**High-torque digital servo, giant-scale class**

**Who needs it and why**
- Builders of small robot arms, sorting machines and large models.
- The largest of them reviews its suppliers every year and keeps machines in the field for long. The servo must drop into existing mounts and linkages and stay the same from batch to batch.
- Volume: 10,000 a year.

**Performance**
- Stall torque 60 kg cm (5.9 N m) at 7.4 V.
- 2 N m held without a break in still air at 25 °C.
- 60° in 0.13 s at 7.4 V and in 0.15 s at 6 V, unloaded.
- Lifts 4 kg on the kit's longest lever, which reaches at least 37 mm.
- Follows pulses of 900 to 2100 µs over 60° each way.
- Turns at least 90° each way before firm stops, which withstand stall.
- Free play at the shaft 0.5° at most.
- A stall through any link hole of the kit leaves the shaft's support unharmed.

**Must fit**
- Cut-out 66.5 × 30.7 mm in a thin plate; pocket 42 mm deep below the lugs' lower face.
- Four fixing points, 75 × 17.5 mm between centres.
- Linkages running 24 ± 0.5 mm above the lugs' lower face.
- The 15-tooth, 7.6 mm giant-servo spline with an M3 screw.
- Three-wire lead at the output end, with a JR-type plug.

**Mass and surroundings**
- 230 g at most without the kit.
- Dry use; no splash rating. Gear grease stays inside.
- Engines shake the mounting plate, so the mounting kit must damp vibration.

**Our shop**
- We assemble and test in house, with machining, sheet metal and plastics departments. Regular suppliers cover castings, forgings, extrusions, sintered parts, rubber, heat treatment, plating, electronics, motors and bearings.

The designer's answer:

## What stall and speed ask of the motor

The pocket and the linkage height allow at most 66.5 mm from floor to link plane. The cut-out allows a body 30 mm wide. A 370-size brushed motor, 24.4 mm across and 30.8 mm long, fits standing up.

The 6 V speed is the harder one. 60° in 0.15 s is 67 rpm at the shaft. A winding that runs at 21,600 rpm on 7.4 V turns at about 17,500 on 6 V, so the ratio may be about 256. But friction in the train holds the shaft to about 67 rpm, so 60° takes 0.149 s at full speed, which leaves 0.001 s for speeding up from rest. An 18 g rotor 16.5 mm across, my estimate, has about 6 × 10⁻⁷ kg m² and loses some 6 × 10⁻⁷ × 0.46 / 0.0032² = 0.027 s that way, which is also more than the 0.01 s left at 7.4 V. The motor needs a faster winding, to be worked out from its rotor's inertia; it draws more current for the same torque, so the board's limits must rise with it.

Torque then follows from current: 8.9 A × 0.0032 N m/A × 256 × 0.81 = 5.9 N m. The motor could draw 16 A and reach almost 11 N m, so the board limits its current.

## 256 to 1 in a 30 mm case

Wheels can be about 25 mm across. With pinions of 12 to 16 teeth, that gives ratios of 5.25, 4.36, 4 and 2.8. The best three multiply to only 92, so it takes four meshes.

| Option | At the brief's limits | Result |
|---|---|---|
| Worm drive, about 40 % efficient | 5.9 / (256 × 0.4 × 0.0032) = 18 A | Over the motor's 16 A |
| Four spur meshes in line | 62 mm of centres + 13 + 12 mm at the ends = 87 mm | Longer than the cut-out |
| Four spur meshes folded onto three axes | 32 mm from motor to output | Chosen |

The motor pinion turns inside a hollow tower on the gear deck and drives the first gear through a window. That gear drives a hat-shaped second gear, which sits over the tower on a pin. The second drives the third gear, above the first on the centre axle, and the third drives the output.

Tooth force grows from 12 N at the motor to 5.9 / 0.0126 = 468 N at the output, so modules rise from 0.3 to 0.6. The last teeth see about 468 / (5.5 × 0.6 × 0.31) = 460 MPa at the root. Flank pressure in the last two meshes is an estimated 1,570 MPa, so all four of those gears are case-hardened.

## Holding the output shaft

Two 8 × 16 × 4 mm ball bearings stand 12.4 mm apart, with the mesh between them. The lower one sits inside the gear, on a hollow spigot through which the sensor shaft rises.

At stall, a link 20 mm out pulls with 295 N. The horn overhangs, so the upper bearing takes 295 × 22.95 / 12.4 + 137 from the mesh = 683 N, against a static rating of 710 N. That holds for a link square to its lever; with the lever at 60° the pull doubles and the bearing takes up to 1,230 N. Links further in overload it: 8.8 mm out, a stall would put about 1,380 N on it.

An 8 × 19 × 6 mm bearing adds 2 mm to the stack. It cannot move down, because the third wheel passes beneath it. Floor to link plane would grow from 64.7 to 66.7 mm, over the limit, and a static rating of about 900 N would still not carry a stall 8.8 mm out. I keep the smaller bearing, so the kit's link holes all lie 20 mm out or more: at 20 and 21 mm on the disc, from 20 to 27 mm on the cross and from 21.6 to 41.6 mm on the arm. The disc horn is 49.4 mm across for that, and the kit loses its shorter throws.

## A case that carries heat

Holding 2 N m takes 3.0 A, which leaves 3.01² × 0.46 = about 4.2 W in the winding, or 5.8 W at 125 °C. Filled nylon conducts about 0.3 W/mK and aluminium about 200, so the middle of the case is aluminium and cools the motor in a cradle through 0.25 mm of heat paste.

Die casting loses here. A degree of draft over 30 mm would open the cradle by 0.5 mm a side. An extrusion has parallel walls.

Bearing seats, bosses, posts and lugs suit moulding, so deck and covers are nylon. Four 45 mm screws from below clamp the whole stack and bite 7.2 mm into the top cover.

## Angle, stops and free play

A 220° potentiometer hangs under the output axis. Its D shaft enters a sprung acetal coupler in the gear, one way only.

A 3 mm pin in the gear meets the top cover 105° either side of neutral, inside the sensor's range. At stall it presses with 5.9 / 0.0095 = 621 N on about 6 mm², or some 100 MPa. A round seat spreads that load.

The last two meshes are thinned by only 0.015 mm a tooth. Tooth backlash adds up to about 0.3° at the output.

## Pieces, materials and processes

| Pieces | Material | Process and what it asks |
|---|---|---|
| Top cover, gear deck, bottom cover | PA6-GF30 | Injection moulded; 0.6° draft; tower pin hole reamed |
| Middle case | Aluminium 6063-T6 | Extruded, sawn, ends and step milled, anodised; constant section |
| Output gear, third wheel, three gear pinions | 16MnCr5 | Turned, hobbed, case-hardened, seats or bores ground; room for the hob to run out |
| First and second wheels | 42CrMo4, tempered | Turned, hobbed |
| Motor pinion, three axle bushes | Brass C360 | Turned; pinion hobbed |
| Coupler; disc, cross and arm horns | Acetal | Injection moulded |
| Lead and mounting grommets | NBR | Moulded; the mounting set damps vibration |
| Control board | FR4 | Placed and reflowed |

Motor, potentiometer, bearings, hardened pins, screws and plug are bought.

## Lead and wiring

The lead leaves through a rubber boot that stands 4.2 mm out, so the servo enters its cut-out tilted, lead first. The boot lies below the lower joint, 6.4 mm up. From there to the opposite bottom edge is √(65.8² + 6.4²) = 66.1 mm, which passes 66.5. A lead 20 mm up would need 68.8 mm.

The board lies beside the motor, pressed against the aluminium. Two thick wires go to the motor and three thin ones to the sensor, with slack to draw the board out once the motor is unsoldered. After 1 s of stall the current limit falls to 3 A. A thermistor at the cradle stops the bridge at 75 °C.

## Assembly and service

1. Press the bush, tower pin and centre axle into the deck.
2. Press the motor into its pilot. Its 5.7 mm pinion passes the 6.36 mm hole, and the pilot, not the screws, sets the first mesh. Screw on motor and sensor.
3. Slide on the middle case.
4. Press each pinion into its wheel, and the stop pin, coupler and lower bearing into the output gear. Stack the greased gears: first, second, output, third.
5. Fit the top cover with its bearing and bushes, then two screws from above.
6. Thread the lead, solder, lay in the board and close the bottom.

The two upper screws hold the gear room shut while the bottom is open, so the board can be reached without disturbing the train.

## Check against the brief

| Target | Verdict |
|---|---|
| 5.9 N m stall | Met by calculation, for 1 s at a time and for links 20 mm or more out, square to their lever; if the train's efficiency is only 0.7, the limit is trimmed to 10.3 A |
| Stall through any link hole | Met by calculation only for a square link; missed at 60°, with up to 1,230 N: the kit's innermost holes lie 20 mm out, where a stall puts 683 N on the upper bearing. Its rating of 710 N leaves only 4 %, so a stall there is to be tested |
| 2 N m continuous | Bearings stay under 420 N at any hole; at an efficiency of 0.7 it takes 3.5 A, so the 3 A limit must rise; the hot winding's temperature is to be worked out, then heat and holding tested |
| 0.13 s and 0.15 s | Missed at both voltages: 0.12 s and 0.149 s at full speed, and a move from rest loses about 0.027 s more in speeding up |
| 4 kg at 37 mm or more | Met: 41.6 mm, 1.6 N m |
| 60° each way on pulses | Within the sensor's range; to be tested with the board |
| Stops beyond 90° | Met in angle, 105°; damp PA6-GF30 breaks at some 110 MPa, less when warm, so the seat must grow; strength at stall to be tested |
| Free play 0.5° | Missed by calculation, and to be tested; the teeth give 0.3°, play of 0.03 mm in the third gear's bore and as much at the output bearings adds 0.06 / 12.6 = 0.27°, and centre errors add to it |
| Cut-out, pocket, linkage plane | Met: 65.8 × 30 mm, 41 mm, 23.7 mm |
| Fixing points, spline, plug | Met: 75 × 17.5 mm; 15 teeth, 7.6 mm, M3; JR type |
| 230 g | Met: 200 g reckoned |
| Dry use, grease kept in | Close joints with short locating tongues and no seals; grease retention to be tested |
| Damped mounting | Four rubber grommets; damping to be tested |
| Same in every batch, long in the field | Not shown; tolerances are to be fixed, and wear of brushes, sensor and teeth tested |

## Open points

These changes are not yet in the model that follows, and they hold up its release:

- The faster motor winding, with the board's current limits to match. Still to be worked out are the rotor's true inertia, the hot winding's temperature, how far the board's limit slows the start, and what the plug's contacts then carry.
- Stronger output bearings, or no link hole nearer than 39 mm.
- Closer fits at the spigot and the third gear's bore, and a larger stop seat.

design.py (build123d, millimetres) builds the pieces and their assembly, and ends with product, the parts list, where each made piece names the folder of its shop programs. Its other words: bodies: what moves as one, the first standing still; joins: how the copies of a body hold; joints: a tree, each at 0 in the pose drawn; stops: copies that meet at the end of a range; couples: gears, screws, belts and cables; cables: drawn only; order: each copy with the way it comes from, and how far; show: about six seconds of the product at work; beside: lies by the product; yearly: how many are made in a year; spec: the ratings, loads, sizes and flows of such a product; drives: what moves each axis; tools: tool points with their payload. Part 1 of 2:

FILE: design.py
"""Giant-scale digital servo, 60 kg cm at 7.4 V, with its kit of horns, grommets and screws."""
import math
from collections import namedtuple

from build123d import *


# Case: x across, y along (the output and the lead are at +y), z up
CASE_L, CASE_W, CASE_H = 65.8, 30, 57.4
CORNER_R, WALL, DRAFT = 1.2, 1.5, 0.6
LEAD_IN = 0.3
Z_SLEEVE, Z_DECK, Z_COVER = 6.4, 36.4, 41  # the three joints of the case
CASE_SCREW_X, CASE_SCREW_Y, CASE_SCREW_L, CASE_SCREW_PLAIN = 11.7, 29.6, 45, 36
CASE_SCREW_D, CASE_SCREW_HOLE, CASE_SCREW_PILOT = 2.5, 2.7, 2.2
PEG_D, PEG_H, PEG_DRAFT, CHANNEL_D = 4.3, 1.6, 1.5, 4.6  # hollow pegs locate deck and bottom cover in the sleeve

# Gear train: 84/16 x 61/14 x 48/12 x 42/15 = 256 : 1, so the motor turns the shaft at 67 rpm on 6 V and 83 on 7.4 V
# At stall the last mesh carries 470 N, and its tooth roots 460 MPa. The flanks of the last two meshes bear 1570 MPa and are all case-hardened;
# the second wheel's bear 1050 MPa, and 610 at the rated torque, which its tempered steel stands
# Teeth, bores and bearings take 1 g of lithium grease with MoS2, NLGI 2, for a friction of 0.08; it is left out
Teeth = namedtuple("Teeth", "module count shift backlash")
PRESSURE_ANGLE = 20
MOTOR_TEETH, FIRST_WHEEL_TEETH = Teeth(0.3, 16, 0.5, 0.025), Teeth(0.3, 84, -0.5, 0.025)
FIRST_PINION_TEETH, SECOND_WHEEL_TEETH = Teeth(0.4, 14, 0.4, 0.025), Teeth(0.4, 61, -0.4, 0.025)
SECOND_PINION_TEETH, THIRD_WHEEL_TEETH = Teeth(0.5, 12, 0.45, 0.015), Teeth(0.5, 48, -0.45, 0.015)
THIRD_PINION_TEETH, OUTPUT_TEETH = Teeth(0.6, 15, 0.3, 0.015), Teeth(0.6, 42, -0.3, 0.015)
TRAVEL = 105  # each way from neutral to the stops; pulses command 60 of it


def tip_d(t):
    return t.module * (t.count + 2 + 2 * t.shift)


def root_d(t):
    return t.module * (t.count - 2.5 + 2 * t.shift)


def centres(a, b):
    return a.module * (a.count + b.count) / 2


Y_OUTPUT = 17.8
CENTRE_SPARE = 0.02  # the moulds are tuned to hold the centres to 0.03, and the motor is pressed into its pilot; every mesh then keeps 0.02 of backlash and a contact ratio of 1.3
Y_CENTRE = Y_OUTPUT - centres(THIRD_PINION_TEETH, OUTPUT_TEETH) - CENTRE_SPARE
Y_MOTOR = Y_CENTRE - centres(MOTOR_TEETH, FIRST_WHEEL_TEETH) - CENTRE_SPARE
GEAR_ROOM = 0.25  # between tooth tips and plastic

# Top cover
SHOULDER = [(-CASE_L / 2, 49.8), (5, CASE_H), (11, CASE_H), (CASE_L / 2, 52.2)]  # y, z of the ledge along each side
HUMP = [(-32, 49.6), (-21, CASE_H), (25.2, CASE_H), (33.5, 51.6)]  # y, z of ramp, top and end bevel
HUMP_W, HUMP_LEAN, HUMP_BLEND, EDGE_BLEND = 26.4, 5, 1.5, 0.4
ROOF = 1.9
LABEL_W, LABEL_L, LABEL_R, LABEL_Y, LABEL_DEEP = 16, 19.2, 0.4, -5.1, 0.3
DIMPLE_D, DIMPLE_Y, DIMPLE_DEEP, DIMPLE_LEAN, PIP_D = 3.4, -3.7, 0.4, 60, 0.9
BOSS_D, BOSS_H, BOSS_LEAN, BOSS_HOLE = 13, 0.6, 15, 8.6
LUG_SPAN, LUG_W, LUG_T, LUG_R, SLOT_BLEND = 82.4, 29.6, 4, 0.8, 0.6
LUG_HOLES_X, LUG_HOLES_Y, LUG_HOLE_D, LUG_SLOT = 17.5, 75, 5.4, 3.2  # giant-servo pattern
RIB_W, RIB_H, RIB_L = 1.8, 2.4, 6.4
COVER_SCREW_X, COVER_SCREW_Y, COVER_SCREW_L = 12.1, 9.3, 18
COVER_SCREW_SEAT_D, COVER_SCREW_SEAT_DEEP, COVER_SCREW_HOLE = 3.9, 2.4, 2.3
STRUT_T, STRUT_PITCH = 1, 3.6  # a strut on each side of a cover screw carries its pull down to the deck
SMALL_SCREW_D, SMALL_SCREW_PILOT = 2, 1.6
POST_D, POST_HOLES_DEEP = 5.8, (8.2, 10.2)  # at the motor end and at the output end
BEARING_BOSS_D, BUSH_BOSS_D, BUSH_SEAT_DEEP = 20, 8.5, 3.6
STOP_GAP, STOP_BLOCK_X, STOP_BLOCK_Y, SCREW_BOSS_D = 0.5, 5, 6.5, 6.3  # the two stop blocks, which end just over the output gear
STOP_SEAT_D, STOP_SEAT_DEEP = 3.06, 1.2

# Gear deck
DECK_T, SUMP_DROP = 2.2, 1.5  # its middle is a sump that hangs into the sleeve, and leaves the train its height
SUMP_W, SUMP_L, SUMP_R, SUMP_WALL, SUMP_PLAY = 27.4, 50.8, 3, 1.5, 0.15
Z_MOTOR = Z_DECK - SUMP_DROP  # the sump's underside, on which motor and potentiometer seat
Z_FLOOR, Z_LEDGE = Z_MOTOR + DECK_T, Z_DECK + DECK_T
TONGUE_T, TONGUE_H, TONGUE_PLAY, TONGUE_DRAFT = 1.1, 1, 0.1, 4
END_TONGUE_L, SIDE_TONGUE_L, SIDE_TONGUE_Y = 16, 8, 22
TOWER_D, TOWER_TOP_D, TOWER_TOP_H, TOWER_FLAT, PINION_ROOM_H = 9.6, 8, 2.6, 2.15, 5.4
MOTOR_SCREW_HOLE = 3.4
SENSOR_RING_D, SENSOR_SCREW_X, SENSOR_SCREW_L, SENSOR_BOSS_D, SENSOR_BORE = 16, 8.5, 5, 4.6, 4
SENSOR_GRIP = 0.04  # the notched cup springs on the potentiometer and centres it; the notch grips its key and clocks it
SENSOR_PINCH, TIP_ROOM = 0.25, 0.7  # the potentiometer stands proud of its cup, so the screws always clamp it
DECK_RIB_T, DECK_RIB_H, DECK_BOSS_D = 1.4, 1.9, 4.8

# Middle case
SLEEVE_H, SLEEVE_WALL = Z_DECK - Z_SLEEVE, 1.3
CRADLE_T, CRADLE_ROOT, CRADLE_OPENING = 1.4, 12.6, 90  # the opening in degrees
CRADLE_PLAY = 0.25  # the heat paste that fills it is left out
CHANNEL_WALL, CHANNEL_MOUTH, PROFILE_R = 1.25, 3, 0.4
STEP_W, STEP_L, STEP_R, STEP_DEEP = (size + k * SUMP_PLAY for size, k in ((SUMP_W, 2), (SUMP_L, 2), (SUMP_R, 1), (SUMP_DROP, 1)))  # milled for the deck's sump

# Bottom cover
FOOT_CHAMFER, FOOT_RECESS, FOOT_RECESS_R, Z_HEAD_SEAT = 2.4, 7, 3, 3.2
NOTCH_W, NOTCH_H = 8, 3.4  # for the lead, so low that the servo tilts into a cut-out of 66.5 x 30.7
BOARD_RIB_Y, BOARD_RIB_T, BOARD_RIB_L = 12, 1, 2.5
BOARD_PEG_X, BOARD_PEG_Y, BOARD_PEG_D, BOARD_PEG_PLAY = 10.8, -1.4, 2, 0.2

# Control board
BOARD_T, BOARD_W, BOARD_Y0, BOARD_Y1, BOARD_MOTOR_R, BOARD_NOTCH_R = 1.2, 26.4, -4, 29.8, 12.8, 3.1
BOARD_PEGS = [(-BOARD_PEG_X, BOARD_PEG_Y), (BOARD_PEG_X, BOARD_PEG_Y)]  # the bottom cover locates it on two pegs and holds it against the sleeve's end
Z_BOARD = Z_SLEEVE - BOARD_T
LEAD_PADS = [(-2.6, 25.5), (0, 25.5), (2.6, 25.5)]  # minus, plus, signal
SENSOR_PADS = [(7, 21.2), (9, 21.2), (11, 21.2)]  # minus, wiper, 3.3 V
MOTOR_PADS = [(-6.6, 0), (6.6, 0)]
POWER_HOLE, SENSOR_HOLE = 1.3, 0.7

# Axles, bushes and bearings
AXLE_D, AXLE_L, AXLE_SEAT = 3, 20, 2.1  # a seat is how deep its pin stands in the deck
TOWER_PIN_L, TOWER_PIN_SEAT = 12, 3.6
STOP_PIN_D, STOP_PIN_L, STOP_PIN_WALL, STOP_PIN_SLOT = 3, 6, 0.6, 0.3  # ISO 8752
STOP_PIN_R, STOP_PIN_PROUD, STOP_HOLE_DEEP = 9.5, 2.9, 3.2
RUN, PRESS, PLASTIC_PRESS = 0.03, 0.02, 0.04  # on the diameter
# Knurled seats are drawn plain; their crests stand 0.2 over the size drawn
BUSH_D, BUSH_L, BUSH_FLANGE_D, BUSH_FLANGE_T = 5, 2.5, 6.5, 0.4
# Size 688, open and so 4 wide, 710 N static. At stall a link 20 mm out on a horn puts 680 N on the upper one and 610 N on the lower, and one further in is over the rating;
# at the rated torque any hole of the kit keeps under 240 N
BEARING_BORE, BEARING_D, BEARING_W, BEARING_INNER_D, BEARING_OUTER_BORE = 8, 16, 4, 10.4, 13.6
SHOULDER_D, BEARING_RELIEF, BEARING_RELIEF_D = 9, 0.4, 11.4
# The outer rings are pressed home and the inner ones slide, so that the train lifts apart; all are captive between shoulders
RING_PRESS, JOURNAL_PLAY, SPIGOT_PLAY, END_FLOAT = 0.008, 0.01, 0.04, 0.2

# Gears: each pinion is pressed into its wheel on a knurled collar
Compound_gear = namedtuple("Compound_gear", "bore collar_d collar_l face")
FIRST = Compound_gear(AXLE_D + RUN, 4.8, 1.5, 3.2)
SECOND = Compound_gear(AXLE_D + RUN, 5, 2, 4.1)
THIRD = Compound_gear(AXLE_D + RUN, 7.5, 3, 6.3)
KNURL_BITE, EDGE = 0.02, 0.2
BORE_EASE, EASE_PAST = 0.04, 0.5  # pressing closes a bore by 0.013 to 0.025 under the collar, so it is ground wider there and a little beyond
HAT_RIM, HAT_D, HAT_BORE = 1.8, 14.8, 10.8
MOTOR_PINION_L, MOTOR_PINION_AT = 2.8, 2.1

# Levels of the train: gears that overlap in plan stay 0.4 apart at either end of their float
GEAR_GAP, FILM, AXLE_FLOAT = 0.7, 0.05, 0.25
Z_FIRST = Z_FLOOR + BUSH_FLANGE_T + FILM
Z_SECOND = Z_LOWER_BEARING = Z_FIRST + FIRST.collar_l + GEAR_GAP
Z_THIRD = Z_FIRST + FIRST.collar_l + FIRST.face + FILM + THIRD.face + THIRD.collar_l  # the third gear hangs pinion down from its level
Z_GEAR_TOP = Z_THIRD - THIRD.collar_l - GEAR_GAP  # of the output gear and of the hat
Z_COVER_BUSH = Z_THIRD + AXLE_FLOAT - 2 * FILM
Z_TOWER_BUSH = Z_GEAR_TOP + SECOND.face + AXLE_FLOAT - 2 * FILM  # it stands higher than the centre one, since the third wheel's teeth pass under its flange
COVER_BUSHES = [(Y_CENTRE, Z_COVER_BUSH), (Y_MOTOR, Z_TOWER_BUSH)]
Z_UPPER_BEARING = Z_COVER_BUSH + BUSH_FLANGE_T
HAT_H = Z_GEAR_TOP - Z_SECOND
Z_TOWER, Z_TOWER_ROOF = Z_GEAR_TOP - SECOND.collar_l - FILM, Z_MOTOR + PINION_ROOM_H
Z_TOWER_PIN, Z_STOP = Z_TOWER - TOWER_PIN_SEAT, Z_GEAR_TOP + STOP_GAP

# Output gear
OUTPUT_HUB_D, OUTPUT_FACE = 22, 5.5
OUTPUT_HUB_L = Z_GEAR_TOP - OUTPUT_FACE - Z_LOWER_BEARING
Z_JOURNAL_END, Z_SPLINE, Z_SHAFT_END = 56.9, 57.8, 64.8
SPLINE_TEETH, SPLINE_D, SPLINE_ROOT_D, NECK_D = 15, 7.6, 6.7, 6.6  # 15-tooth giant-servo spline
SPLINE_CHAMFER, HORN_SINK = 0.4, 0.5
FLUTE_R = 0.8  # round flutes, since a hob would run out into the journal
FLUTE_AT, SHAFT_FILLET = SPLINE_ROOT_D / 2 + FLUTE_R, 0.5
HORN_THREAD, HORN_PITCH, HORN_THREAD_DEEP, HORN_DRILL_DEEP = 3, 0.5, 7, 9
JOURNAL_D, BEARING_POCKET_D = BEARING_BORE - JOURNAL_PLAY, BEARING_D - RING_PRESS  # g6 and M6
COUPLER_L, COUPLER_W, COUPLER_H, COUPLER_SLIDE = 6.6, 4.8, 2.6, 0.3
COUPLER_GRIP, COUPLER_RELIEF = 0.09, 0.2  # its ends grip the pocket and its relieved sides spring on the shaft, so the sensor has no backlash

# Motor, size 370
MOTOR_D, MOTOR_L, MOTOR_CAP, MOTOR_BOSS_D, MOTOR_BOSS_H = 24.4, 30.8, 2, 6.4, 1.7
MOTOR_SHAFT_D, MOTOR_SHAFT_L, MOTOR_SCREW_X, MOTOR_SCREW_D, MOTOR_SCREW_L = 2, 5, 8.5, 3, 5
MOTOR_TAB_X, MOTOR_TAB_L, MOTOR_THREAD_DEEP = 9, 2, 3.5
MOTOR_HEAD_D, MOTOR_HEAD_H = 6.9, 1.9  # washer heads, which spread their load on the nylon
MOTOR_PILOT_D = MOTOR_BOSS_D - PLASTIC_PRESS  # the pilot sets the first mesh; the screws only hold the motor on

# Potentiometer
POT_D, POT_H, POT_SHAFT_D, POT_SHAFT_L, POT_FLAT, POT_FLAT_L = 13, 4.5, 3, 11.5, 2.2, 3
POT_KEY_W, POT_KEY_R = 2.5, 8
COUPLER_Y = (POT_FLAT - POT_SHAFT_D) / 2  # the coupler's pocket lies off the axis, so the shaft with its one flat enters one way only
POT_LUGS, POT_LUG_L = [(-2.5, -4), (0, -4), (2.5, -4)], 3

# Lead, its grommet and its plug
CORE_D, Z_LEAD = 1.5, 4.4  # cores of 0.5 mm2
LEAD_SLOT = (3 * CORE_D - 0.2, CORE_D - 0.2)  # the rubber grips the lead and takes a pull off the solder joints
BOOT_FLANGE, BOOT_FLANGE_T, BOOT_L, BOOT_H, BOOT_R, BOOT_TAPER = 1, 1.2, 3, 3.8, 1.6, 6
PLUG_W, PLUG_T, PLUG_L, PLUG_PITCH = 7.9, 2.6, 14, 2.54  # JR servo plug
CONTACT_W, CONTACT_L, PLUG_FRONT = 1.7, 10, 1
LATCH_AT, LATCH_L, WINDOW_L, LATCH_GAP = 3.3, 4.7, 2, 0.2
PLUG_AT, PLUG_WAY, PLUG_ACROSS = (21.7, -27.6, 0.6), (-1, 3, 7), (3, 1, 0)

# Horns
HORN_T, HUB_D, HUB_H, SOCKET_DEEP = 5, 11.6, 8.6, 6.2
SOCKET_GRIP, SOCKET_MOUTH = 0.02, 7.8  # tight on every flank: a horn is pushed on, and its screw draws it home
HORN_SCREW_HOLE, HORN_SEAT_D, HORN_SEAT_DEEP = 3.2, 6.2, 0.6
LINK_HOLE, LINK_PITCH, TIP_R = 1.8, 5, 3.5
DISC_D, DISC_HOLES, DISC_ROWS = 49.4, 1, (20, 21)  # first hole of the rows in turn; no horn has one inside 20, where a stall would overload the upper bearing
CROSS_HUB_D, CROSS_ROOT_R, CROSS_ROWS, CROSS_HOLES = 19.4, 5.7, (20, 22), 2
ARM_ROOT_R, ARM_FIRST, ARM_HOLES, ARM_TIP = 7.7, 21.6, 5, 42.2

# Mounting kit
GROMMET_L, GROMMET_W, GROMMET_FLANGE, GROMMET_BORE, GROMMET_R = 11.3, 8.2, 1.4, 2.7, 0.6
GROMMET_H = LUG_T + 2 * GROMMET_FLANGE
MOUNT_SCREW_D, MOUNT_SCREW_L, MOUNT_SCREW_PLAIN, MOUNT_SCREW_POINT, MOUNT_HEAD_D, MOUNT_HEAD_H = 2.5, 15, 6, 2, 5.6, 1.1
HORN_SCREW_L, M3_HEAD_D, M3_HEAD_H = 8, 5.6, 2.4  # ISO 7045

UP, DOWN = (Align.CENTER, Align.CENTER, Align.MIN), (Align.CENTER, Align.CENTER, Align.MAX)
CORNERS = [(sx * CASE_SCREW_X, sy * CASE_SCREW_Y) for sx in (-1, 1) for sy in (-1, 1)]
COVER_SCREWS = [(-COVER_SCREW_X, COVER_SCREW_Y), (COVER_SCREW_X, COVER_SCREW_Y)]
MOTOR_SCREWS = [(-MOTOR_SCREW_X, Y_MOTOR), (MOTOR_SCREW_X, Y_MOTOR)]
SENSOR_SCREWS = [(-SENSOR_SCREW_X, Y_OUTPUT), (SENSOR_SCREW_X, Y_OUTPUT)]
Z_COUPLER = Z_LOWER_BEARING + BEARING_W + BEARING_RELIEF


def polar(radius, degrees):
    return radius * math.cos(math.radians(degrees)), radius * math.sin(math.radians(degrees))


def level(z):
    return Plane.XY.offset(z)


def pin(d, z0, z1, at=(0, 0), draft=0):
    """A round post or core pin that is d across at z0 and narrows by its draft toward z1."""
    plane = Plane((*at, z0), z_dir=(0, 0, z1 - z0), x_dir=(1, 0, 0))
    if draft:
        return Solid.make_cone(d / 2, d / 2 - abs(z1 - z0) * math.tan(math.radians(draft)), abs(z1 - z0), plane)
    return Solid.make_cylinder(d / 2, abs(z1 - z0), plane)


def lead_in(d, z, way, at=(0, 0), size=LEAD_IN):
    """The chamfer at the mouth of a hole that runs from z up (way 1) or down (-1)."""
    return Solid.make_cone(d / 2 + size, d / 2 - size, 2 * size, Plane((*at, z), z_dir=(0, 0, way), x_dir=(1, 0, 0)))


def is_corner(vertex, edges):
    ways = [e.tangent_at(end) for e in edges for end in (0, 1) if (e @ end - Vector(vertex)).length < 1e-4]
    return abs(ways[0].dot(ways[1])) < 0.99


def turned(points):
    """The solid of revolution about z of a half section given as (diameter, z)."""
    with BuildPart() as body:
        with BuildSketch(Plane.XZ):
            Polygon(*[(d / 2, z) for d, z in points], align=None)
        revolve(axis=Axis.Z)
    return body.part


def toothed(t, beyond=0):
    """The outline of involute teeth with round roots, one of them centred on +x; beyond runs the flanks on past the tip."""
    angle = math.radians(PRESSURE_ANGLE)
    pitch_r, root_r, tip_r = t.module * t.count / 2, root_d(t) / 2, tip_d(t) / 2 + beyond
    base_r = pitch_r * math.cos(angle)
    thickness = t.module * (math.pi / 2 + 2 * t.shift * math.tan(angle)) - t.backlash

    def half(r):
        roll = math.acos(min(base_r / r, 1))
        return math.degrees(thickness / 2 / pitch_r + math.tan(angle) - angle - math.tan(roll) + roll)

    start, step = max(base_r, root_r + 0.4 * t.module), 360 / t.count
    edges = []
    for middle in (k * step for k in range(t.count)):
        edges += [Edge.make_three_point_arc(*[polar(r, middle + side * half(r)) for r in (start, (start + tip_r) / 2, tip_r)]) for side in (-1, 1)]
        edges.append(Edge.make_three_point_arc(*[polar(tip_r, middle + side * half(tip_r)) for side in (-1, 0, 1)]))
        edges.append(Edge.make_three_point_arc(polar(start, middle + half(start)), polar(root_r, middle + step / 2), polar(start, middle + step - half(start))))
    return Face(Wire(edges))


def tooth_gaps(t, z0, z1):
    """What the hob takes from a blank between z0 and z1."""
    with BuildPart() as gaps:
        with BuildSketch(level(z0)):
            Circle(tip_d(t) / 2 + 1)
            add(toothed(t, 0.03), mode=Mode.SUBTRACT)
        extrude(amount=z1 - z0)
    return gaps.part


def case_prism(z0, z1, inset=0):
    """The case's plan, drawn in by inset and drafted from z0 toward z1."""
    with BuildPart() as prism:
        with BuildSketch(level(z0)):
            RectangleRounded(CASE_W - 2 * inset, CASE_L - 2 * inset, max(CORNER_R - inset, 0.6))
        extrude(amount=z1 - z0, taper=DRAFT)
    return prism.part


def under(profile, drop=0):
    """All that lies beneath a side profile of (y, z), lowered by drop."""
    points = [(y, z - drop) for y, z in profile]
    with BuildPart() as prism:
        with BuildSketch(Plane.YZ):
            Polygon((points[0][0], Z_COVER - 1), (points[-1][0], Z_COVER - 1), *points[::-1], align=None)
        extrude(amount=CASE_W, both=True)
    return prism.part


def hump(inside=False):
    """The raised middle of the top cover, or the room in it."""
    top = CASE_H - ROOF * inside
    half_w, foot = HUMP_W / 2 - WALL * inside, Z_COVER + 4
    spread = (top - foot) * math.tan(math.radians(HUMP_LEAN))
    with BuildPart() as body:
        with BuildSketch(Plane.XZ):
            Polygon((-half_w - spread, foot), (half_w + spread, foot), (half_w, top), (-half_w, top), align=None)
        extrude(amount=CASE_L, both=True)
        add(under(HUMP, ROOF * inside), mode=Mode.INTERSECT)
        if not inside:
            fillet([e for e in body.edges() if e.center().Z > HUMP[0][1] and abs(e.tangent_at(0.5).Y) > 0.5 and abs(e.tangent_at(0.5).Z) > 0.3], HUMP_BLEND)
    return body.part


def cover_skin():
    with BuildPart() as skin:
        add(under(SHOULDER))
        add(case_prism(Z_COVER, CASE_H + 1), mode=Mode.INTERSECT)
        fillet([e for e in skin.edges() if e.center().Z > SHOULDER[0][1] - 1 and max(abs(e.center().X) - CASE_W / 2, abs(e.center().Y) - CASE_L / 2) > -1], EDGE_BLEND)
        add(hump())
        add(case_prism(Z_COVER, CASE_H + 1), mode=Mode.INTERSECT)
    return skin.part


def lugs():
    """The plate whose ends are the mounting lugs, each with two keyholes."""
    with BuildPart() as plate:
        with BuildSketch(level(Z_COVER)):
            RectangleRounded(LUG_W, LUG_SPAN, LUG_R)
        extrude(amount=LUG_T, taper=DRAFT)
        with GridLocations(LUG_HOLES_X, LUG_HOLES_Y, 2, 2):
            add(pin(LUG_HOLE_D, Z_COVER, Z_COVER + LUG_T, draft=-DRAFT), mode=Mode.SUBTRACT)
        with BuildSketch(level(Z_COVER)):
            with GridLocations(LUG_HOLES_X, LUG_SPAN, 2, 2):
                Rectangle(LUG_SLOT, LUG_SPAN - LUG_HOLES_Y)
        extrude(amount=LUG_T, taper=-DRAFT, mode=Mode.SUBTRACT)
        upright = [e for e in plate.edges() if abs(e.tangent_at(0.5).Z) > 0.9 and abs(e.center().Y) > LUG_HOLES_Y / 2 + 1]
        fillet([e for e in upright if abs(abs(e.center().X) - LUG_HOLES_X / 2) < LUG_SLOT], SLOT_BLEND)
        fillet(plate.edges().group_by(Axis.Z)[-1], EDGE_BLEND)
    return plate.part


def cover_room():
    """The gear room of the top cover, less the posts, bosses and stop blocks that stand in it."""
    stop_face = Plane((0, Y_OUTPUT, Z_STOP), z_dir=(*polar(1, -TRAVEL), math.tan(math.radians(DRAFT)))).offset(STOP_PIN_D / 2 - STOP_SEAT_DEEP)
    stop_x, stop_y = polar(STOP_PIN_R, 90 - TRAVEL)
    with BuildPart() as block:
        with BuildSketch(level(Z_STOP)):
            Polygon((STOP_BLOCK_X, STOP_BLOCK_Y), (CASE_W / 2, STOP_BLOCK_Y), (CASE_W / 2, Y_OUTPUT), (STOP_BLOCK_X, Y_OUTPUT), align=None)
        extrude(amount=CASE_H - Z_STOP, taper=-DRAFT)
        split(bisect_by=stop_face, keep=Keep.TOP)
        add(pin(tip_d(THIRD_WHEEL_TEETH) + 2 * GEAR_ROOM, Z_STOP, CASE_H, (0, Y_CENTRE), DRAFT), mode=Mode.SUBTRACT)
        add(pin(SCREW_BOSS_D, Z_COVER_BUSH + BUSH_FLANGE_T, CASE_H, COVER_SCREWS[1], -DRAFT))
        add(pin(BEARING_D + 2 * EDGE + 0.1, Z_STOP, Z_UPPER_BEARING, (0, Y_OUTPUT), DRAFT), mode=Mode.SUBTRACT)
        add(pin(STOP_SEAT_D, Z_STOP, Z_UPPER_BEARING, (stop_x, Y_OUTPUT + stop_y), DRAFT), mode=Mode.SUBTRACT)
        with BuildSketch(level(Z_COVER)):
            with Locations(COVER_SCREWS[1]), GridLocations(0, STRUT_PITCH, 1, 2):
                Rectangle(CASE_W / 2 - COVER_SCREW_X, STRUT_T, align=(Align.MIN, Align.CENTER))
        extrude(amount=Z_STOP - Z_COVER, taper=-DRAFT)
    with BuildPart() as room:
        add(under(SHOULDER, ROOF))
        add(hump(inside=True))
        add(case_prism(Z_COVER, CASE_H, WALL), mode=Mode.INTERSECT)
        add([block.part, block.part.mirror(Plane.YZ)], mode=Mode.SUBTRACT)
        add([pin(POST_D, Z_COVER, CASE_H, at, -DRAFT) for at in CORNERS], mode=Mode.SUBTRACT)
        add(pin(BEARING_BOSS_D, Z_UPPER_BEARING, CASE_H, (0, Y_OUTPUT), -DRAFT), mode=Mode.SUBTRACT)
        add([pin(BUSH_BOSS_D, z + BUSH_FLANGE_T, CASE_H, (0, y), -DRAFT) for y, z in COVER_BUSHES], mode=Mode.SUBTRACT)
    return room.part


def make_top_cover():
    lug_top, output = Z_COVER + LUG_T, (0, Y_OUTPUT)
    seat_top = Z_UPPER_BEARING + BEARING_W
    with BuildPart() as cover:
        add(cover_skin())
        # mounting lugs with a rib each
        add(lugs())
        with BuildSketch(Plane.YZ):
            Polygon((CASE_L / 2 - 1, lug_top), (CASE_L / 2 + RIB_L, lug_top), (CASE_L / 2 - 1, lug_top + RIB_H * (RIB_L + 1) / RIB_L), align=None)
            mirror(about=Plane.YZ)
        extrude(amount=RIB_W / 2, both=True)
        # output boss and label recess
        add(pin(BOSS_D, CASE_H, CASE_H + BOSS_H, output, BOSS_LEAN))
        fillet(cover.edges().group_by(Axis.Z)[-1], EDGE_BLEND)
        with BuildSketch(level(CASE_H)):
            with Locations((0, LABEL_Y)):
                RectangleRounded(LABEL_W, LABEL_L, LABEL_R)
        extrude(amount=-LABEL_DEEP, mode=Mode.SUBTRACT)
        add(pin(DIMPLE_D, CASE_H - LABEL_DEEP, CASE_H - LABEL_DEEP - DIMPLE_DEEP, (0, DIMPLE_Y), DIMPLE_LEAN), mode=Mode.SUBTRACT)
        add(pin(PIP_D, CASE_H - LABEL_DEEP - DIMPLE_DEEP, CASE_H - LABEL_DEEP - 0.1, (0, DIMPLE_Y), BOSS_LEAN))
        add(cover_room(), mode=Mode.SUBTRACT)
        # bearing seat, with a shoulder for the outer ring only
        add([pin(BEARING_D - PLASTIC_PRESS, Z_UPPER_BEARING, seat_top, output), lead_in(BEARING_D - PLASTIC_PRESS, Z_UPPER_BEARING, 1, output, EDGE)], mode=Mode.SUBTRACT)
        add([pin(BEARING_RELIEF_D, seat_top, seat_top + LEAD_IN, output), pin(BOSS_HOLE, seat_top, CASE_H + BOSS_H, output)], mode=Mode.SUBTRACT)
        add([pin(BUSH_D, z, Z_COVER_BUSH + BUSH_SEAT_DEEP, (0, y)) for y, z in COVER_BUSHES], mode=Mode.SUBTRACT)
        for at in CORNERS:
            add([pin(CASE_SCREW_PILOT, Z_COVER, Z_COVER + POST_HOLES_DEEP[at[1] > 0], at, DRAFT), lead_in(CASE_SCREW_PILOT, Z_COVER, 1, at)], mode=Mode.SUBTRACT)
        for at in COVER_SCREWS:
            add([pin(COVER_SCREW_SEAT_D, CASE_H, CASE_H - COVER_SCREW_SEAT_DEEP, at), pin(COVER_SCREW_HOLE, Z_STOP, CASE_H, at)], mode=Mode.SUBTRACT)
    return cover.part


def make_gear_deck(pin_hole=AXLE_D - PRESS):
    """Carries motor, sensor and the lower ends of all axles; the hole for the tower pin is reamed"""
    motor, centre, output = (0, Y_MOTOR), (0, Y_CENTRE), (0, Y_OUTPUT)
    wheel_room = tip_d(FIRST_WHEEL_TEETH) + 2 * GEAR_ROOM
    inner_x, inner_y = CASE_W / 2 - WALL - TONGUE_PLAY, CASE_L / 2 - WALL - TONGUE_PLAY
    z_sensor, z_spigot, z_shoulder = Z_MOTOR - POT_H + SENSOR_PINCH, Z_LOWER_BEARING + BEARING_W, Z_TOWER - TOWER_TOP_H
    with BuildPart() as tower:  # open toward the first wheel
        add(pin(TOWER_D, Z_FLOOR, z_shoulder, motor, DRAFT))
        add(pin(TOWER_TOP_D, z_shoulder, Z_TOWER, motor, DRAFT))
        split(bisect_by=Plane((0, Y_MOTOR + TOWER_FLAT, Z_TOWER_ROOF), z_dir=(0, 1, math.tan(math.radians(DRAFT)))), keep=Keep.BOTTOM)
    with BuildPart() as walls:  # what stands round the first wheel
        with BuildSketch(level(Z_FLOOR)):
            with Locations(centre):
                Circle(wheel_room / 2 + DECK_RIB_T)
            with Locations((0, COVER_SCREW_Y)):
                Rectangle(2 * inner_x, CASE_L, align=(Align.CENTER, Align.MIN), mode=Mode.INTERSECT)
        extrude(amount=DECK_RIB_H)
        add([pin(DECK_BOSS_D, Z_FLOOR, Z_COVER, at) for at in COVER_SCREWS])
        add(pin(SHOULDER_D, Z_FLOOR, Z_LOWER_BEARING, output))
    with BuildPart() as deck:
        add(case_prism(Z_DECK, Z_COVER))
        add(case_prism(Z_COVER, Z_LEDGE, WALL), mode=Mode.SUBTRACT)
        add([pin(POST_D, Z_LEDGE, Z_COVER, at) for at in CORNERS])
        # the sump
        with BuildSketch(level(Z_DECK)):
            RectangleRounded(SUMP_W, SUMP_L, SUMP_R)
        extrude(amount=-SUMP_DROP, taper=DRAFT)
        with BuildSketch(level(Z_LEDGE)):
            RectangleRounded(SUMP_W - 2 * SUMP_WALL, SUMP_L - 2 * SUMP_WALL, SUMP_R - SUMP_WALL)
        extrude(amount=-SUMP_DROP, taper=DRAFT, mode=Mode.SUBTRACT)
        # tongues that locate the top cover
        with BuildSketch(level(Z_LEDGE)) as roots:
            with GridLocations(0, 2 * inner_y - TONGUE_T + WALL / 2, 1, 2):
                Rectangle(END_TONGUE_L, TONGUE_T + WALL / 2)
            with GridLocations(2 * inner_x - TONGUE_T + WALL / 2, 2 * SIDE_TONGUE_Y, 2, 2):
                Rectangle(TONGUE_T + WALL / 2, SIDE_TONGUE_L)
        extrude(amount=Z_COVER - Z_LEDGE)
        with BuildSketch(level(Z_COVER)):
            add(roots.sketch_local)
            Rectangle(2 * inner_x, 2 * inner_y, mode=Mode.INTERSECT)
        extrude(amount=TONGUE_H, taper=TONGUE_DRAFT)
        add(walls.part)
        add(pin(wheel_room, Z_FLOOR, Z_COVER, centre, -DRAFT), mode=Mode.SUBTRACT)
        add(tower.part)
        # spigot for the lower bearing
        add(pin(BEARING_BORE - SPIGOT_PLAY, Z_LOWER_BEARING, z_spigot, output))
        chamfer([e for e in deck.edges().filter_by(GeomType.CIRCLE) if (e.arc_center - Vector(*output, z_spigot)).length < 0.01], LEAD_IN)
        # underside: pegs, and the notched cup in which two screws clamp the potentiometer
        add([pin(PEG_D, Z_DECK, Z_DECK - PEG_H, at, PEG_DRAFT) for at in CORNERS])
        add([pin(SENSOR_RING_D, Z_MOTOR, z_sensor, output, DRAFT), *[pin(SENSOR_BOSS_D, Z_MOTOR, z_sensor, at, DRAFT) for at in SENSOR_SCREWS]])
        add([pin(POT_D - SENSOR_GRIP, Z_MOTOR, z_sensor, output), lead_in(POT_D - SENSOR_GRIP, z_sensor, 1, output), pin(SENSOR_BORE, Z_MOTOR, z_spigot, output, DRAFT)], mode=Mode.SUBTRACT)
        with BuildSketch(level(Z_MOTOR)):
            with Locations(output):
                Rectangle(POT_KEY_W - SENSOR_GRIP, SENSOR_RING_D / 2 + 1, align=(Align.CENTER, Align.MIN))
        extrude(amount=-POT_H, mode=Mode.SUBTRACT)
        add([pin(SMALL_SCREW_PILOT, z_sensor, Z_MOTOR - POT_H + SENSOR_SCREW_L + TIP_ROOM, at) for at in SENSOR_SCREWS], mode=Mode.SUBTRACT)
        # motor pilot and pinion room, motor screws, axle seats, case and cover screws
        add([pin(MOTOR_PILOT_D, Z_MOTOR, Z_TOWER_ROOF, motor), lead_in(MOTOR_PILOT_D, Z_MOTOR, 1, motor)], mode=Mode.SUBTRACT)
        add([pin(MOTOR_SCREW_HOLE, Z_MOTOR, Z_FLOOR, at) for at in MOTOR_SCREWS], mode=Mode.SUBTRACT)
        add([pin(pin_hole, Z_TOWER, Z_TOWER_PIN, motor), lead_in(pin_hole, Z_TOWER, -1, motor, EDGE)], mode=Mode.SUBTRACT)
        add([pin(BUSH_D, Z_MOTOR, Z_FLOOR, centre), lead_in(BUSH_D, Z_FLOOR, -1, centre)], mode=Mode.SUBTRACT)
        add([pin(CASE_SCREW_HOLE, Z_DECK - PEG_H, Z_COVER, at) for at in CORNERS], mode=Mode.SUBTRACT)
        add([pin(SMALL_SCREW_PILOT, Z_DECK, Z_COVER, at) for at in COVER_SCREWS], mode=Mode.SUBTRACT)
    return deck.part


def sleeve_section():
    """The extruded profile: a motor cradle that is open toward the end wall, and a screw channel in each corner."""
    cradle_r = MOTOR_D / 2 + CRADLE_PLAY
    with BuildSketch() as inner_walls:
        with Locations((0, Y_MOTOR)):
            Circle(cradle_r + CRADLE_T)
            Rectangle(CASE_W, CRADLE_ROOT)
            Circle(cradle_r, mode=Mode.SUBTRACT)
            Polygon((0, 0), polar(CASE_W, 270 - CRADLE_OPENING / 2), polar(CASE_W, 270 + CRADLE_OPENING / 2), align=None, mode=Mode.SUBTRACT)
        with Locations(*CORNERS):
            Circle(CHANNEL_D / 2 + CHANNEL_WALL)
    with BuildSketch() as rooms:
        Rectangle(CASE_W - 2 * SLEEVE_WALL, CASE_L - 2 * SLEEVE_WALL)
        add(inner_walls.sketch, mode=Mode.SUBTRACT)
        with Locations(*[Location((x, y), math.degrees(math.atan2(-y / abs(y), -x / abs(x)))) for x, y in CORNERS]):
            Circle(CHANNEL_D / 2)
            Rectangle(CHANNEL_D, CHANNEL_MOUTH, align=(Align.MIN, Align.CENTER))
        fillet([v for v in rooms.vertices() if is_corner(v, rooms.edges())], PROFILE_R)
    with BuildSketch() as section:
        RectangleRounded(CASE_W, CASE_L, CORNER_R)
        add(rooms.sketch, mode=Mode.SUBTRACT)
    return section.sketch


def make_middle_case():
    with BuildPart() as sleeve:
        extrude(sleeve_section(), SLEEVE_H)
        with BuildSketch(level(SLEEVE_H)):
            RectangleRounded(STEP_W, STEP_L, STEP_R)
        extrude(amount=-STEP_DEEP, mode=Mode.SUBTRACT)
    return sleeve.part


def tray(inset):
    """The bottom cover's outside, or with an inset the room in it."""
    with BuildPart() as body:
        add(case_prism(Z_SLEEVE, inset, inset))
        size = FOOT_CHAMFER - 0.6 * inset
        for plane, half in ((Plane.XZ, CASE_W / 2), (Plane.YZ, CASE_L / 2)):
            with BuildSketch(plane):
                Polygon((half - inset - size, inset), (half - inset + 1, inset), (half - inset + 1, inset + size + 1), align=None)
                mirror(about=Plane.YZ)
            extrude(amount=CASE_L, both=True, mode=Mode.SUBTRACT)
    return body.part


def make_bottom_cover():
    with BuildPart() as room:
        add(tray(WALL))
        with BuildSketch(level(Z_BOARD)):  # the board lies on the corner blocks and four ribs, two of which carry its pegs
            with GridLocations(CASE_W, CASE_L, 2, 2):
                RectangleRounded(2 * (FOOT_RECESS + WALL), 2 * (FOOT_RECESS + WALL), FOOT_RECESS_R + WALL)
            with Locations((0, BOARD_RIB_Y)), GridLocations(CASE_W, 0, 2, 1):
                Rectangle(2 * (WALL + BOARD_RIB_L), BOARD_RIB_T)
            with Locations((0, BOARD_PEG_Y)), GridLocations(CASE_W, 0, 2, 1):
                SlotCenterToCenter(CASE_W - 2 * BOARD_PEG_X, BOARD_PEG_D)
        extrude(amount=-Z_BOARD, taper=-DRAFT, mode=Mode.SUBTRACT)
        add([pin(POST_D - 0.2, Z_BOARD, Z_SLEEVE, at) for at in CORNERS], mode=Mode.SUBTRACT)
    with BuildPart() as cover:
        add(tray(0))
        add(room.part, mode=Mode.SUBTRACT)
        with BuildSketch():
            with GridLocations(CASE_W, CASE_L, 2, 2):
                RectangleRounded(2 * FOOT_RECESS, 2 * FOOT_RECESS, FOOT_RECESS_R)
        extrude(amount=Z_HEAD_SEAT, taper=DRAFT, mode=Mode.SUBTRACT)
        add([pin(PEG_D, Z_SLEEVE, Z_SLEEVE + PEG_H, at, PEG_DRAFT) for at in CORNERS])
        add([pin(CASE_SCREW_HOLE, 0, Z_SLEEVE + PEG_H, at) for at in CORNERS], mode=Mode.SUBTRACT)
        for at in BOARD_PEGS:
            add([pin(BOARD_PEG_D - BOARD_PEG_PLAY, Z_BOARD, Z_SLEEVE, at), pin(BOARD_PEG_D - BOARD_PEG_PLAY, Z_SLEEVE, Z_SLEEVE + 2 * LEAD_IN, at, 30)])
        with BuildSketch(level(Z_SLEEVE)):
            with Locations((0, CASE_L / 2)):
                Rectangle(NOTCH_W, 2 * WALL + 1)
        extrude(amount=-NOTCH_H, taper=DRAFT, mode=Mode.SUBTRACT)
    return cover.part


def board_outline():
    with BuildSketch() as outline:
        with Locations((0, BOARD_Y0)):
            Rectangle(BOARD_W, BOARD_Y1 - BOARD_Y0, align=(Align.CENTER, Align.MIN))
        with Locations((0, Y_MOTOR)):
            Circle(BOARD_MOTOR_R, mode=Mode.SUBTRACT)
        with GridLocations(2 * CASE_SCREW_X + 2 * BOARD_NOTCH_R, 2 * CASE_SCREW_Y + 2 * BOARD_NOTCH_R, 2, 2):
            RectangleRounded(4 * BOARD_NOTCH_R, 4 * BOARD_NOTCH_R, BOARD_NOTCH_R, mode=Mode.SUBTRACT)
    return outline.sketch


def make_control_board():
    with BuildPart() as board:
        extrude(board_outline(), BOARD_T)
        with Locations(*LEAD_PADS, *MOTOR_PADS):
            Hole(POWER_HOLE / 2)
        with Locations(*SENSOR_PADS):
            Hole(SENSOR_HOLE / 2)
        with Locations(*BOARD_PEGS):
            Hole(BOARD_PEG_D / 2)
    return board.part


def pinion(t, sizes):
    """A pinion on its knurled collar, which stands on z = 0."""
    bore, collar_d, collar_l, face = sizes
    top, collar, eased = collar_l + face, collar_d + KNURL_BITE, collar_l + EASE_PAST
    with BuildPart() as gear:
        add(turned([(bore + BORE_EASE, 0), (collar - 2 * EDGE, 0), (collar, EDGE), (collar, collar_l), (tip_d(t), collar_l), (tip_d(t), top - EDGE), (tip_d(t) - 2 * EDGE, top),
                    (bore, top), (bore, eased), (bore + BORE_EASE, eased)]))
        add(tooth_gaps(t, collar_l, top), mode=Mode.SUBTRACT)
    return gear.part


def wheel(t, sizes):
    with BuildPart() as gear:
        extrude(toothed(t), sizes.collar_l)
        add([pin(sizes.collar_d, 0, sizes.collar_l), lead_in(sizes.collar_d, sizes.collar_l, -1, size=EDGE)], mode=Mode.SUBTRACT)
    return gear.part


def make_motor_pinion():
    with BuildPart() as gear:
        extrude(toothed(MOTOR_TEETH), MOTOR_PINION_L)
        add([pin(MOTOR_SHAFT_D - PRESS, 0, MOTOR_PINION_L), lead_in(MOTOR_SHAFT_D - PRESS, 0, 1, size=EDGE)], mode=Mode.SUBTRACT)
    return gear.part


def make_first_wheel():
    return wheel(FIRST_WHEEL_TEETH, FIRST)


def make_first_pinion():
    return pinion(FIRST_PINION_TEETH, FIRST)


def make_second_wheel():
    """Shaped like a hat, to sit over the tower."""
    crown = HAT_H - SECOND.collar_l
    with BuildPart() as gear:
        extrude(toothed(SECOND_WHEEL_TEETH), HAT_RIM)
        Cylinder(HAT_D / 2, HAT_H, align=UP)
        chamfer(gear.edges().group_by(Axis.Z)[-1], LEAD_IN)
        add([pin(HAT_BORE, 0, crown), lead_in(HAT_BORE, 0, 1)], mode=Mode.SUBTRACT)
        add([pin(SECOND.collar_d, crown, HAT_H), lead_in(SECOND.collar_d, HAT_H, -1, size=EDGE)], mode=Mode.SUBTRACT)
    return gear.part


def make_second_pinion():
    return pinion(SECOND_PINION_TEETH, SECOND)


def make_third_wheel():
    return wheel(THIRD_WHEEL_TEETH, THIRD)


def make_third_pinion():
    return pinion(THIRD_PINION_TEETH, THIRD)


def make_output_gear():
    """Gear, journal and spline in one piece; z = 0 is its underside."""
    top, seat, journal_end, spline, end = (z - Z_LOWER_BEARING for z in (Z_GEAR_TOP, Z_UPPER_BEARING - END_FLOAT, Z_JOURNAL_END, Z_SPLINE, Z_SHAFT_END))
    outer, relief = tip_d(OUTPUT_TEETH), BEARING_W + BEARING_RELIEF
    with BuildPart() as gear:
        add(turned([(0, relief), (BEARING_RELIEF_D, relief), (BEARING_RELIEF_D, BEARING_W), (BEARING_POCKET_D, BEARING_W), (BEARING_POCKET_D, LEAD_IN), (BEARING_POCKET_D + 2 * LEAD_IN, 0),
                    (OUTPUT_HUB_D, 0), (OUTPUT_HUB_D, OUTPUT_HUB_L), (outer, OUTPUT_HUB_L), (outer, top - EDGE), (outer - 2 * EDGE, top),
                    (SHOULDER_D, top), (SHOULDER_D, seat), (JOURNAL_D, seat), (JOURNAL_D, journal_end - EDGE), (JOURNAL_D - 2 * EDGE, journal_end),
                    (NECK_D, journal_end), (NECK_D, spline), (SPLINE_D, spline), (SPLINE_D, end - SPLINE_CHAMFER), (SPLINE_D - 2 * SPLINE_CHAMFER, end), (0, end)]))
        fillet([e for e in gear.edges().filter_by(GeomType.CIRCLE) if abs(e.radius - SHOULDER_D / 2) + abs(e.arc_center.Z - top) < 0.01], SHAFT_FILLET)
        with BuildSketch(level(spline)):
            with PolarLocations(FLUTE_AT, SPLINE_TEETH):
                Circle(FLUTE_R)
        extrude(amount=end - spline, mode=Mode.SUBTRACT)
        add([pin(HORN_THREAD, end, end - HORN_THREAD_DEEP), pin(HORN_THREAD - HORN_PITCH, end, end - HORN_DRILL_DEEP), lead_in(HORN_THREAD, end, -1, size=HORN_SINK)], mode=Mode.SUBTRACT)
        add([pin(STOP_PIN_D, top, top - STOP_HOLE_DEEP, (0, STOP_PIN_R)), lead_in(STOP_PIN_D, top, -1, (0, STOP_PIN_R), EDGE)], mode=Mode.SUBTRACT)
        with BuildSketch(level(relief)):
            with Locations((0, COUPLER_Y)):
                SlotOverall(COUPLER_L, COUPLER_W)
        extrude(amount=COUPLER_H, mode=Mode.SUBTRACT)
        add(tooth_gaps(OUTPUT_TEETH, OUTPUT_HUB_L, top), mode=Mode.SUBTRACT)
    return gear.part


def make_sensor_coupler():
    with BuildPart() as coupler:
        with BuildSketch():
            SlotOverall(COUPLER_L + COUPLER_GRIP, COUPLER_W + COUPLER_GRIP)
            Rectangle(POT_SHAFT_D + COUPLER_SLIDE, POT_FLAT - COUPLER_GRIP, mode=Mode.SUBTRACT)
        extrude(amount=COUPLER_H)
        chamfer(coupler.faces().sort_by(Axis.Z)[-1].outer_wire().edges(), LEAD_IN)
        chamfer(coupler.faces().sort_by(Axis.Z)[0].inner_wires()[0].edges(), LEAD_IN)
        Box(2 * COUPLER_L, COUPLER_W - COUPLER_RELIEF, COUPLER_H, align=UP, mode=Mode.INTERSECT)
    return coupler.part


def bush(bore):
    """Flanged, and knurled where it sits in the plastic."""
    outer = BUSH_D + PLASTIC_PRESS
    return turned([(bore + 2 * EDGE, 0), (BUSH_FLANGE_D, 0), (BUSH_FLANGE_D, BUSH_FLANGE_T), (outer, BUSH_FLANGE_T), (outer, BUSH_L - LEAD_IN), (outer - 2 * LEAD_IN, BUSH_L), (bore, BUSH_L), (bore, EDGE)])


def make_deck_bush():
    return bush(AXLE_D - PRESS)


def make_cover_bush():
    return bush(AXLE_D + RUN)


def make_lead_grommet():
    """Sits in the bottom cover's notch, under the sleeve; the origin is on the lead's axis, in the case's outer face"""
    above, hanging = Z_SLEEVE - Z_LEAD, (Align.CENTER, Align.MAX, Align.MAX)
    with BuildPart() as grommet:
        with Locations((0, 0, above)):
            Box(NOTCH_W, WALL, NOTCH_H, align=hanging)
        with Locations((0, -WALL, above)):
            Box(NOTCH_W + 2 * BOOT_FLANGE, BOOT_FLANGE_T, NOTCH_H, align=hanging)
        with Locations((0, BOOT_FLANGE_T, above)):
            Box(NOTCH_W + 2 * BOOT_FLANGE, BOOT_FLANGE_T, 2 * above, align=hanging)
        with BuildSketch(Plane.XZ.offset(-BOOT_FLANGE_T)):
            RectangleRounded(NOTCH_W, BOOT_H, BOOT_R)
        extrude(amount=-BOOT_L, taper=BOOT_TAPER)
        with BuildSketch(Plane.XZ):
            SlotOverall(*LEAD_SLOT)
        extrude(amount=2 * BOOT_L, both=True, mode=Mode.SUBTRACT)
    return grommet.part


def horn(plate, holes):
    """A horn with its outer face on z = 0 and its splined hub up."""
    with BuildPart() as body:
        extrude(plate, HORN_T, taper=DRAFT)
        add(pin(HUB_D, HORN_T, HUB_H, draft=DRAFT))
        with BuildSketch(level(HUB_H)):  # socket for the 15-tooth spline
            Circle(SPLINE_D / 2 - SOCKET_GRIP)
            with PolarLocations(FLUTE_AT, SPLINE_TEETH):
                Circle(FLUTE_R + SOCKET_GRIP, mode=Mode.SUBTRACT)
        extrude(amount=-SOCKET_DEEP, mode=Mode.SUBTRACT)
        add(lead_in(SOCKET_MOUTH - 2 * LEAD_IN, HUB_H, -1), mode=Mode.SUBTRACT)
        add([pin(HORN_SCREW_HOLE, 0, HUB_H), pin(HORN_SEAT_D, 0, HORN_SEAT_DEEP)], mode=Mode.SUBTRACT)
        add([pin(LINK_HOLE, 0, HORN_T, at) for at in holes], mode=Mode.SUBTRACT)
    return body.part


def lever(root_r, length, turn=0):
    """The plan of a tapered arm with round ends."""
    lean = math.degrees(math.acos((root_r - TIP_R) / length))
    root, tip = polar(root_r, lean), polar(TIP_R, lean)
    with BuildSketch() as plan:
        with BuildLine():
            ThreePointArc(root, (-root_r, 0), (root[0], -root[1]))
            ThreePointArc((length + tip[0], tip[1]), (length + TIP_R, 0), (length + tip[0], -tip[1]))
            for side in (-1, 1):
                Line((root[0], side * root[1]), (length + tip[0], side * tip[1]))
        make_face()
    return plan.sketch.rotate(Axis.Z, turn)


def make_disc_horn():
    with BuildSketch() as plate:
        Circle(DISC_D / 2)
    return horn(plate.sketch, [polar(DISC_ROWS[k % 2] + n * LINK_PITCH, 45 * k) for k in range(8) for n in range(DISC_HOLES)])


def make_cross_horn():
    with BuildSketch() as plate:
        Circle(CROSS_HUB_D / 2)
        add([lever(CROSS_ROOT_R, CROSS_ROWS[k % 2] + (CROSS_HOLES - 1) * LINK_PITCH, 90 * k) for k in range(4)])
    return horn(plate.sketch, [polar(CROSS_ROWS[k % 2] + n * LINK_PITCH, 90 * k) for k in range(4) for n in range(CROSS_HOLES)])


def make_arm_horn():
    return horn(lever(ARM_ROOT_R, ARM_TIP), [(ARM_FIRST + n * LINK_PITCH, 0) for n in range(ARM_HOLES)])


def make_mounting_grommet():
    """Its waist fills a lug's keyhole; the origin is its middle."""
    with BuildPart() as grommet:
        with BuildSketch(level(LUG_T / 2), level(-GROMMET_H / 2)):
            RectangleRounded(GROMMET_L, GROMMET_W, GROMMET_R)
        extrude(amount=GROMMET_FLANGE)
        with BuildSketch():
            Circle(LUG_HOLE_D / 2)
            Rectangle(LUG_SLOT, GROMMET_W / 2, align=(Align.CENTER, Align.MAX))
        extrude(amount=LUG_T / 2, both=True)
        Cylinder(GROMMET_BORE / 2, GROMMET_H, mode=Mode.SUBTRACT)
    return grommet.part

def make_motor():
    with BuildPart() as motor:
        Cylinder(MOTOR_D / 2, MOTOR_L - MOTOR_CAP, align=DOWN)
        fillet(motor.edges().group_by(Axis.Z)[-1], 0.9)
        add([pin(MOTOR_D - 1, -MOTOR_CAP, -MOTOR_L), pin(MOTOR_BOSS_D, MOTOR_BOSS_H, -MOTOR_L - MOTOR_BOSS_H)])
        with Locations((-MOTOR_TAB_X, 0, -MOTOR_L), (MOTOR_TAB_X, 0, -MOTOR_L)):
            Box(0.4, 2.4, MOTOR_TAB_L, align=DOWN)
        add([pin(MOTOR_SHAFT_D + 0.04, MOTOR_BOSS_H, -MOTOR_L), *[pin(MOTOR_SCREW_D, 0, -MOTOR_THREAD_DEEP, (x, 0)) for x, _ in MOTOR_SCREWS]], mode=Mode.SUBTRACT)
    return motor.part


def make_motor_shaft():
    with BuildPart() as shaft:
        add(pin(MOTOR_SHAFT_D, 0.1 - MOTOR_L, MOTOR_SHAFT_L))
        chamfer(shaft.edges().group_by(Axis.Z)[-1], EDGE)
    return shaft.part


def make_potentiometer():
    with BuildPart() as pot:
        Cylinder(POT_D / 2, POT_H, align=DOWN)
        Box(POT_KEY_W, POT_KEY_R, POT_H, align=(Align.CENTER, Align.MIN, Align.MAX))
        chamfer(pot.edges().group_by(Axis.Z)[-1], LEAD_IN)
        with Locations(*[(x, y, -POT_H) for x, y in POT_LUGS]):
            Box(1.2, 0.3, POT_LUG_L, align=DOWN)
        add(pin(POT_SHAFT_D + 0.04, 0, 1 - POT_H), mode=Mode.SUBTRACT)
    return pot.part


def make_potentiometer_shaft():
    with BuildPart() as shaft:
        add(pin(POT_SHAFT_D, 1.05 - POT_H, POT_SHAFT_L))
        with Locations((0, POT_FLAT, POT_SHAFT_L)):
            Box(POT_SHAFT_D, POT_SHAFT_D, POT_FLAT_L, align=DOWN, mode=Mode.SUBTRACT)
    return shaft.part


def make_bearing_inner_ring():
    with BuildPart() as ring:
        Cylinder(BEARING_INNER_D / 2, BEARING_W, align=UP)
        Cylinder(BEARING_BORE / 2, BEARING_W, align=UP, mode=Mode.SUBTRACT)
    return ring.part


def make_bearing_outer_ring():
    """Its balls and cage are drawn as one web"""
    bore, sunk = BEARING_INNER_D + 0.04, 0.4
    return turned([(BEARING_OUTER_BORE, 0), (BEARING_D, 0), (BEARING_D, BEARING_W), (BEARING_OUTER_BORE, BEARING_W), (BEARING_OUTER_BORE, BEARING_W - sunk), (bore, BEARING_W - sunk), (bore, sunk), (BEARING_OUTER_BORE, sunk)])


def dowel(d, length):
    with BuildPart() as body:
        Cylinder(d / 2, length, align=UP)
        chamfer(body.edges().filter_by(GeomType.CIRCLE), EDGE)
    return body.part


def make_centre_axle():
    return dowel(AXLE_D, AXLE_L)


def make_tower_pin():
    return dowel(AXLE_D, TOWER_PIN_L)


def make_stop_pin():
    """Its slot faces the way of the load."""
    with BuildPart() as body:
        add(dowel(STOP_PIN_D, STOP_PIN_L))
        add(pin(STOP_PIN_D - 2 * STOP_PIN_WALL, 0, STOP_PIN_L), mode=Mode.SUBTRACT)
        Box(STOP_PIN_D, STOP_PIN_SLOT, STOP_PIN_L, align=(Align.MIN, Align.CENTER, Align.MIN), mode=Mode.SUBTRACT)
    return body.part


def screw(d, length, head_d, head_h, plain=0, point=None):
    """A cross-recessed screw; plain is the length of its shank without thread."""
    point = point or 0.15 * d
    shank = [(0.82 * d, 0), (0.82 * d, -plain), (d, -plain - 0.3)] if plain else [(d, 0)]
    with BuildPart() as body:
        add(turned([(0, head_h), (head_d, head_h), (head_d, 0), *shank, (d, point - length), (max(d - 2 * point, 0.4), -length), (0, -length)]))
        fillet(body.edges().group_by(Axis.Z)[-1], min(0.55 * head_h, 0.22 * head_d))
        with BuildSketch(Plane.XZ, Plane.YZ):
            Polygon((-0.2 * d, head_h - 0.5 * d), (0.2 * d, head_h - 0.5 * d), (0.52 * d, head_h), (-0.52 * d, head_h), align=None)
        extrude(amount=0.12 * d, both=True, mode=Mode.SUBTRACT)
    return body.part


def make_case_screw():
    return screw(CASE_SCREW_D, CASE_SCREW_L, 5, 2.1, plain=CASE_SCREW_PLAIN)


def make_cover_screw():
    return screw(SMALL_SCREW_D, COVER_SCREW_L, 3.5, 2.1)


def make_motor_screw():
    return screw(MOTOR_SCREW_D, MOTOR_SCREW_L, MOTOR_HEAD_D, MOTOR_HEAD_H)


def make_sensor_screw():
    return screw(SMALL_SCREW_D, SENSOR_SCREW_L, 6, 1.5)


def make_horn_screw():
    return screw(HORN_THREAD, HORN_SCREW_L, M3_HEAD_D, M3_HEAD_H)


def make_mounting_screw():
    return screw(MOUNT_SCREW_D, MOUNT_SCREW_L, MOUNT_HEAD_D, MOUNT_HEAD_H, plain=MOUNT_SCREW_PLAIN, point=MOUNT_SCREW_POINT)


def make_plug():
    """Its mouth lies on z = 0, its latches face -y."""
    with BuildPart() as plug:
        Box(PLUG_W, PLUG_T, PLUG_L, align=UP)
        chamfer(plug.edges().filter_by(Axis.Z).group_by(Axis.Y)[-1], 0.35)
        with GridLocations(PLUG_PITCH, 0, 3, 1):
            Box(1, 1, PLUG_FRONT, align=UP, mode=Mode.SUBTRACT)
            with Locations((0, 0, PLUG_FRONT)):
                Box(CONTACT_W, CONTACT_W, PLUG_L, align=UP, mode=Mode.SUBTRACT)
            with Locations((0, -PLUG_T / 2, LATCH_AT)):
                Box(CONTACT_W, 1, WINDOW_L, align=UP, mode=Mode.SUBTRACT)
                with GridLocations(CONTACT_W - LATCH_GAP, 0, 2, 1):
                    Box(LATCH_GAP, 1, LATCH_L, align=UP, mode=Mode.SUBTRACT)
    return plug.part


def make_plug_contact():
    with BuildPart() as contact:
        Box(CONTACT_W, CONTACT_W, CONTACT_L, align=UP)
        Box(0.7, 0.7, 6, align=UP, mode=Mode.SUBTRACT)
    return contact.part


def meshed(t, mate, mate_turn, toward):
    """The turn that puts a gear's teeth between those of its mate, which lies in the direction toward."""
    return toward - (180 - mate.count * (toward + 180 - mate_turn)) / t.count


def lying(x, y, turn, head_d, tip_d, length):
    """The place of a screw that lies on the rim of its head and on its tip."""
    tilt = math.degrees(math.atan((head_d - tip_d) / 2 / length))
    return Location((x, y, head_d / 2 * math.cos(math.radians(tilt)))) * Rot(0, 0, turn) * Rot(90 - tilt, 0, 0)


THIRD_TURN = meshed(THIRD_PINION_TEETH, OUTPUT_TEETH, 0, 90)
SECOND_TURN = meshed(SECOND_PINION_TEETH, THIRD_WHEEL_TEETH, THIRD_TURN, 90)
FIRST_TURN = meshed(FIRST_PINION_TEETH, SECOND_WHEEL_TEETH, SECOND_TURN, 270)
MOTOR_TURN = meshed(MOTOR_TEETH, FIRST_WHEEL_TEETH, FIRST_TURN, 90)
FLIP = Rot(180, 0, 0)
PLUG_PLACE = Plane(PLUG_AT, x_dir=PLUG_ACROSS, z_dir=PLUG_WAY).location
DISC_PLACE, CROSS_PLACE, ARM_PLACE = Location((47.6, 4.4, 0), 36.5), Location((47, 60.3, 0), 18), Location((78.6, 47.4, 0), -86)
HORN_SCREW_PLACE = lying(65, -35, 0, M3_HEAD_D, HORN_THREAD, HORN_SCREW_L - 0.45)
KIT_GROMMETS = [(79.7, -17.4, -2), (93.7, -17.7, -2), (79.3, -28.7, 178), (93.3, -28.9, -2)]  # x, y, turn
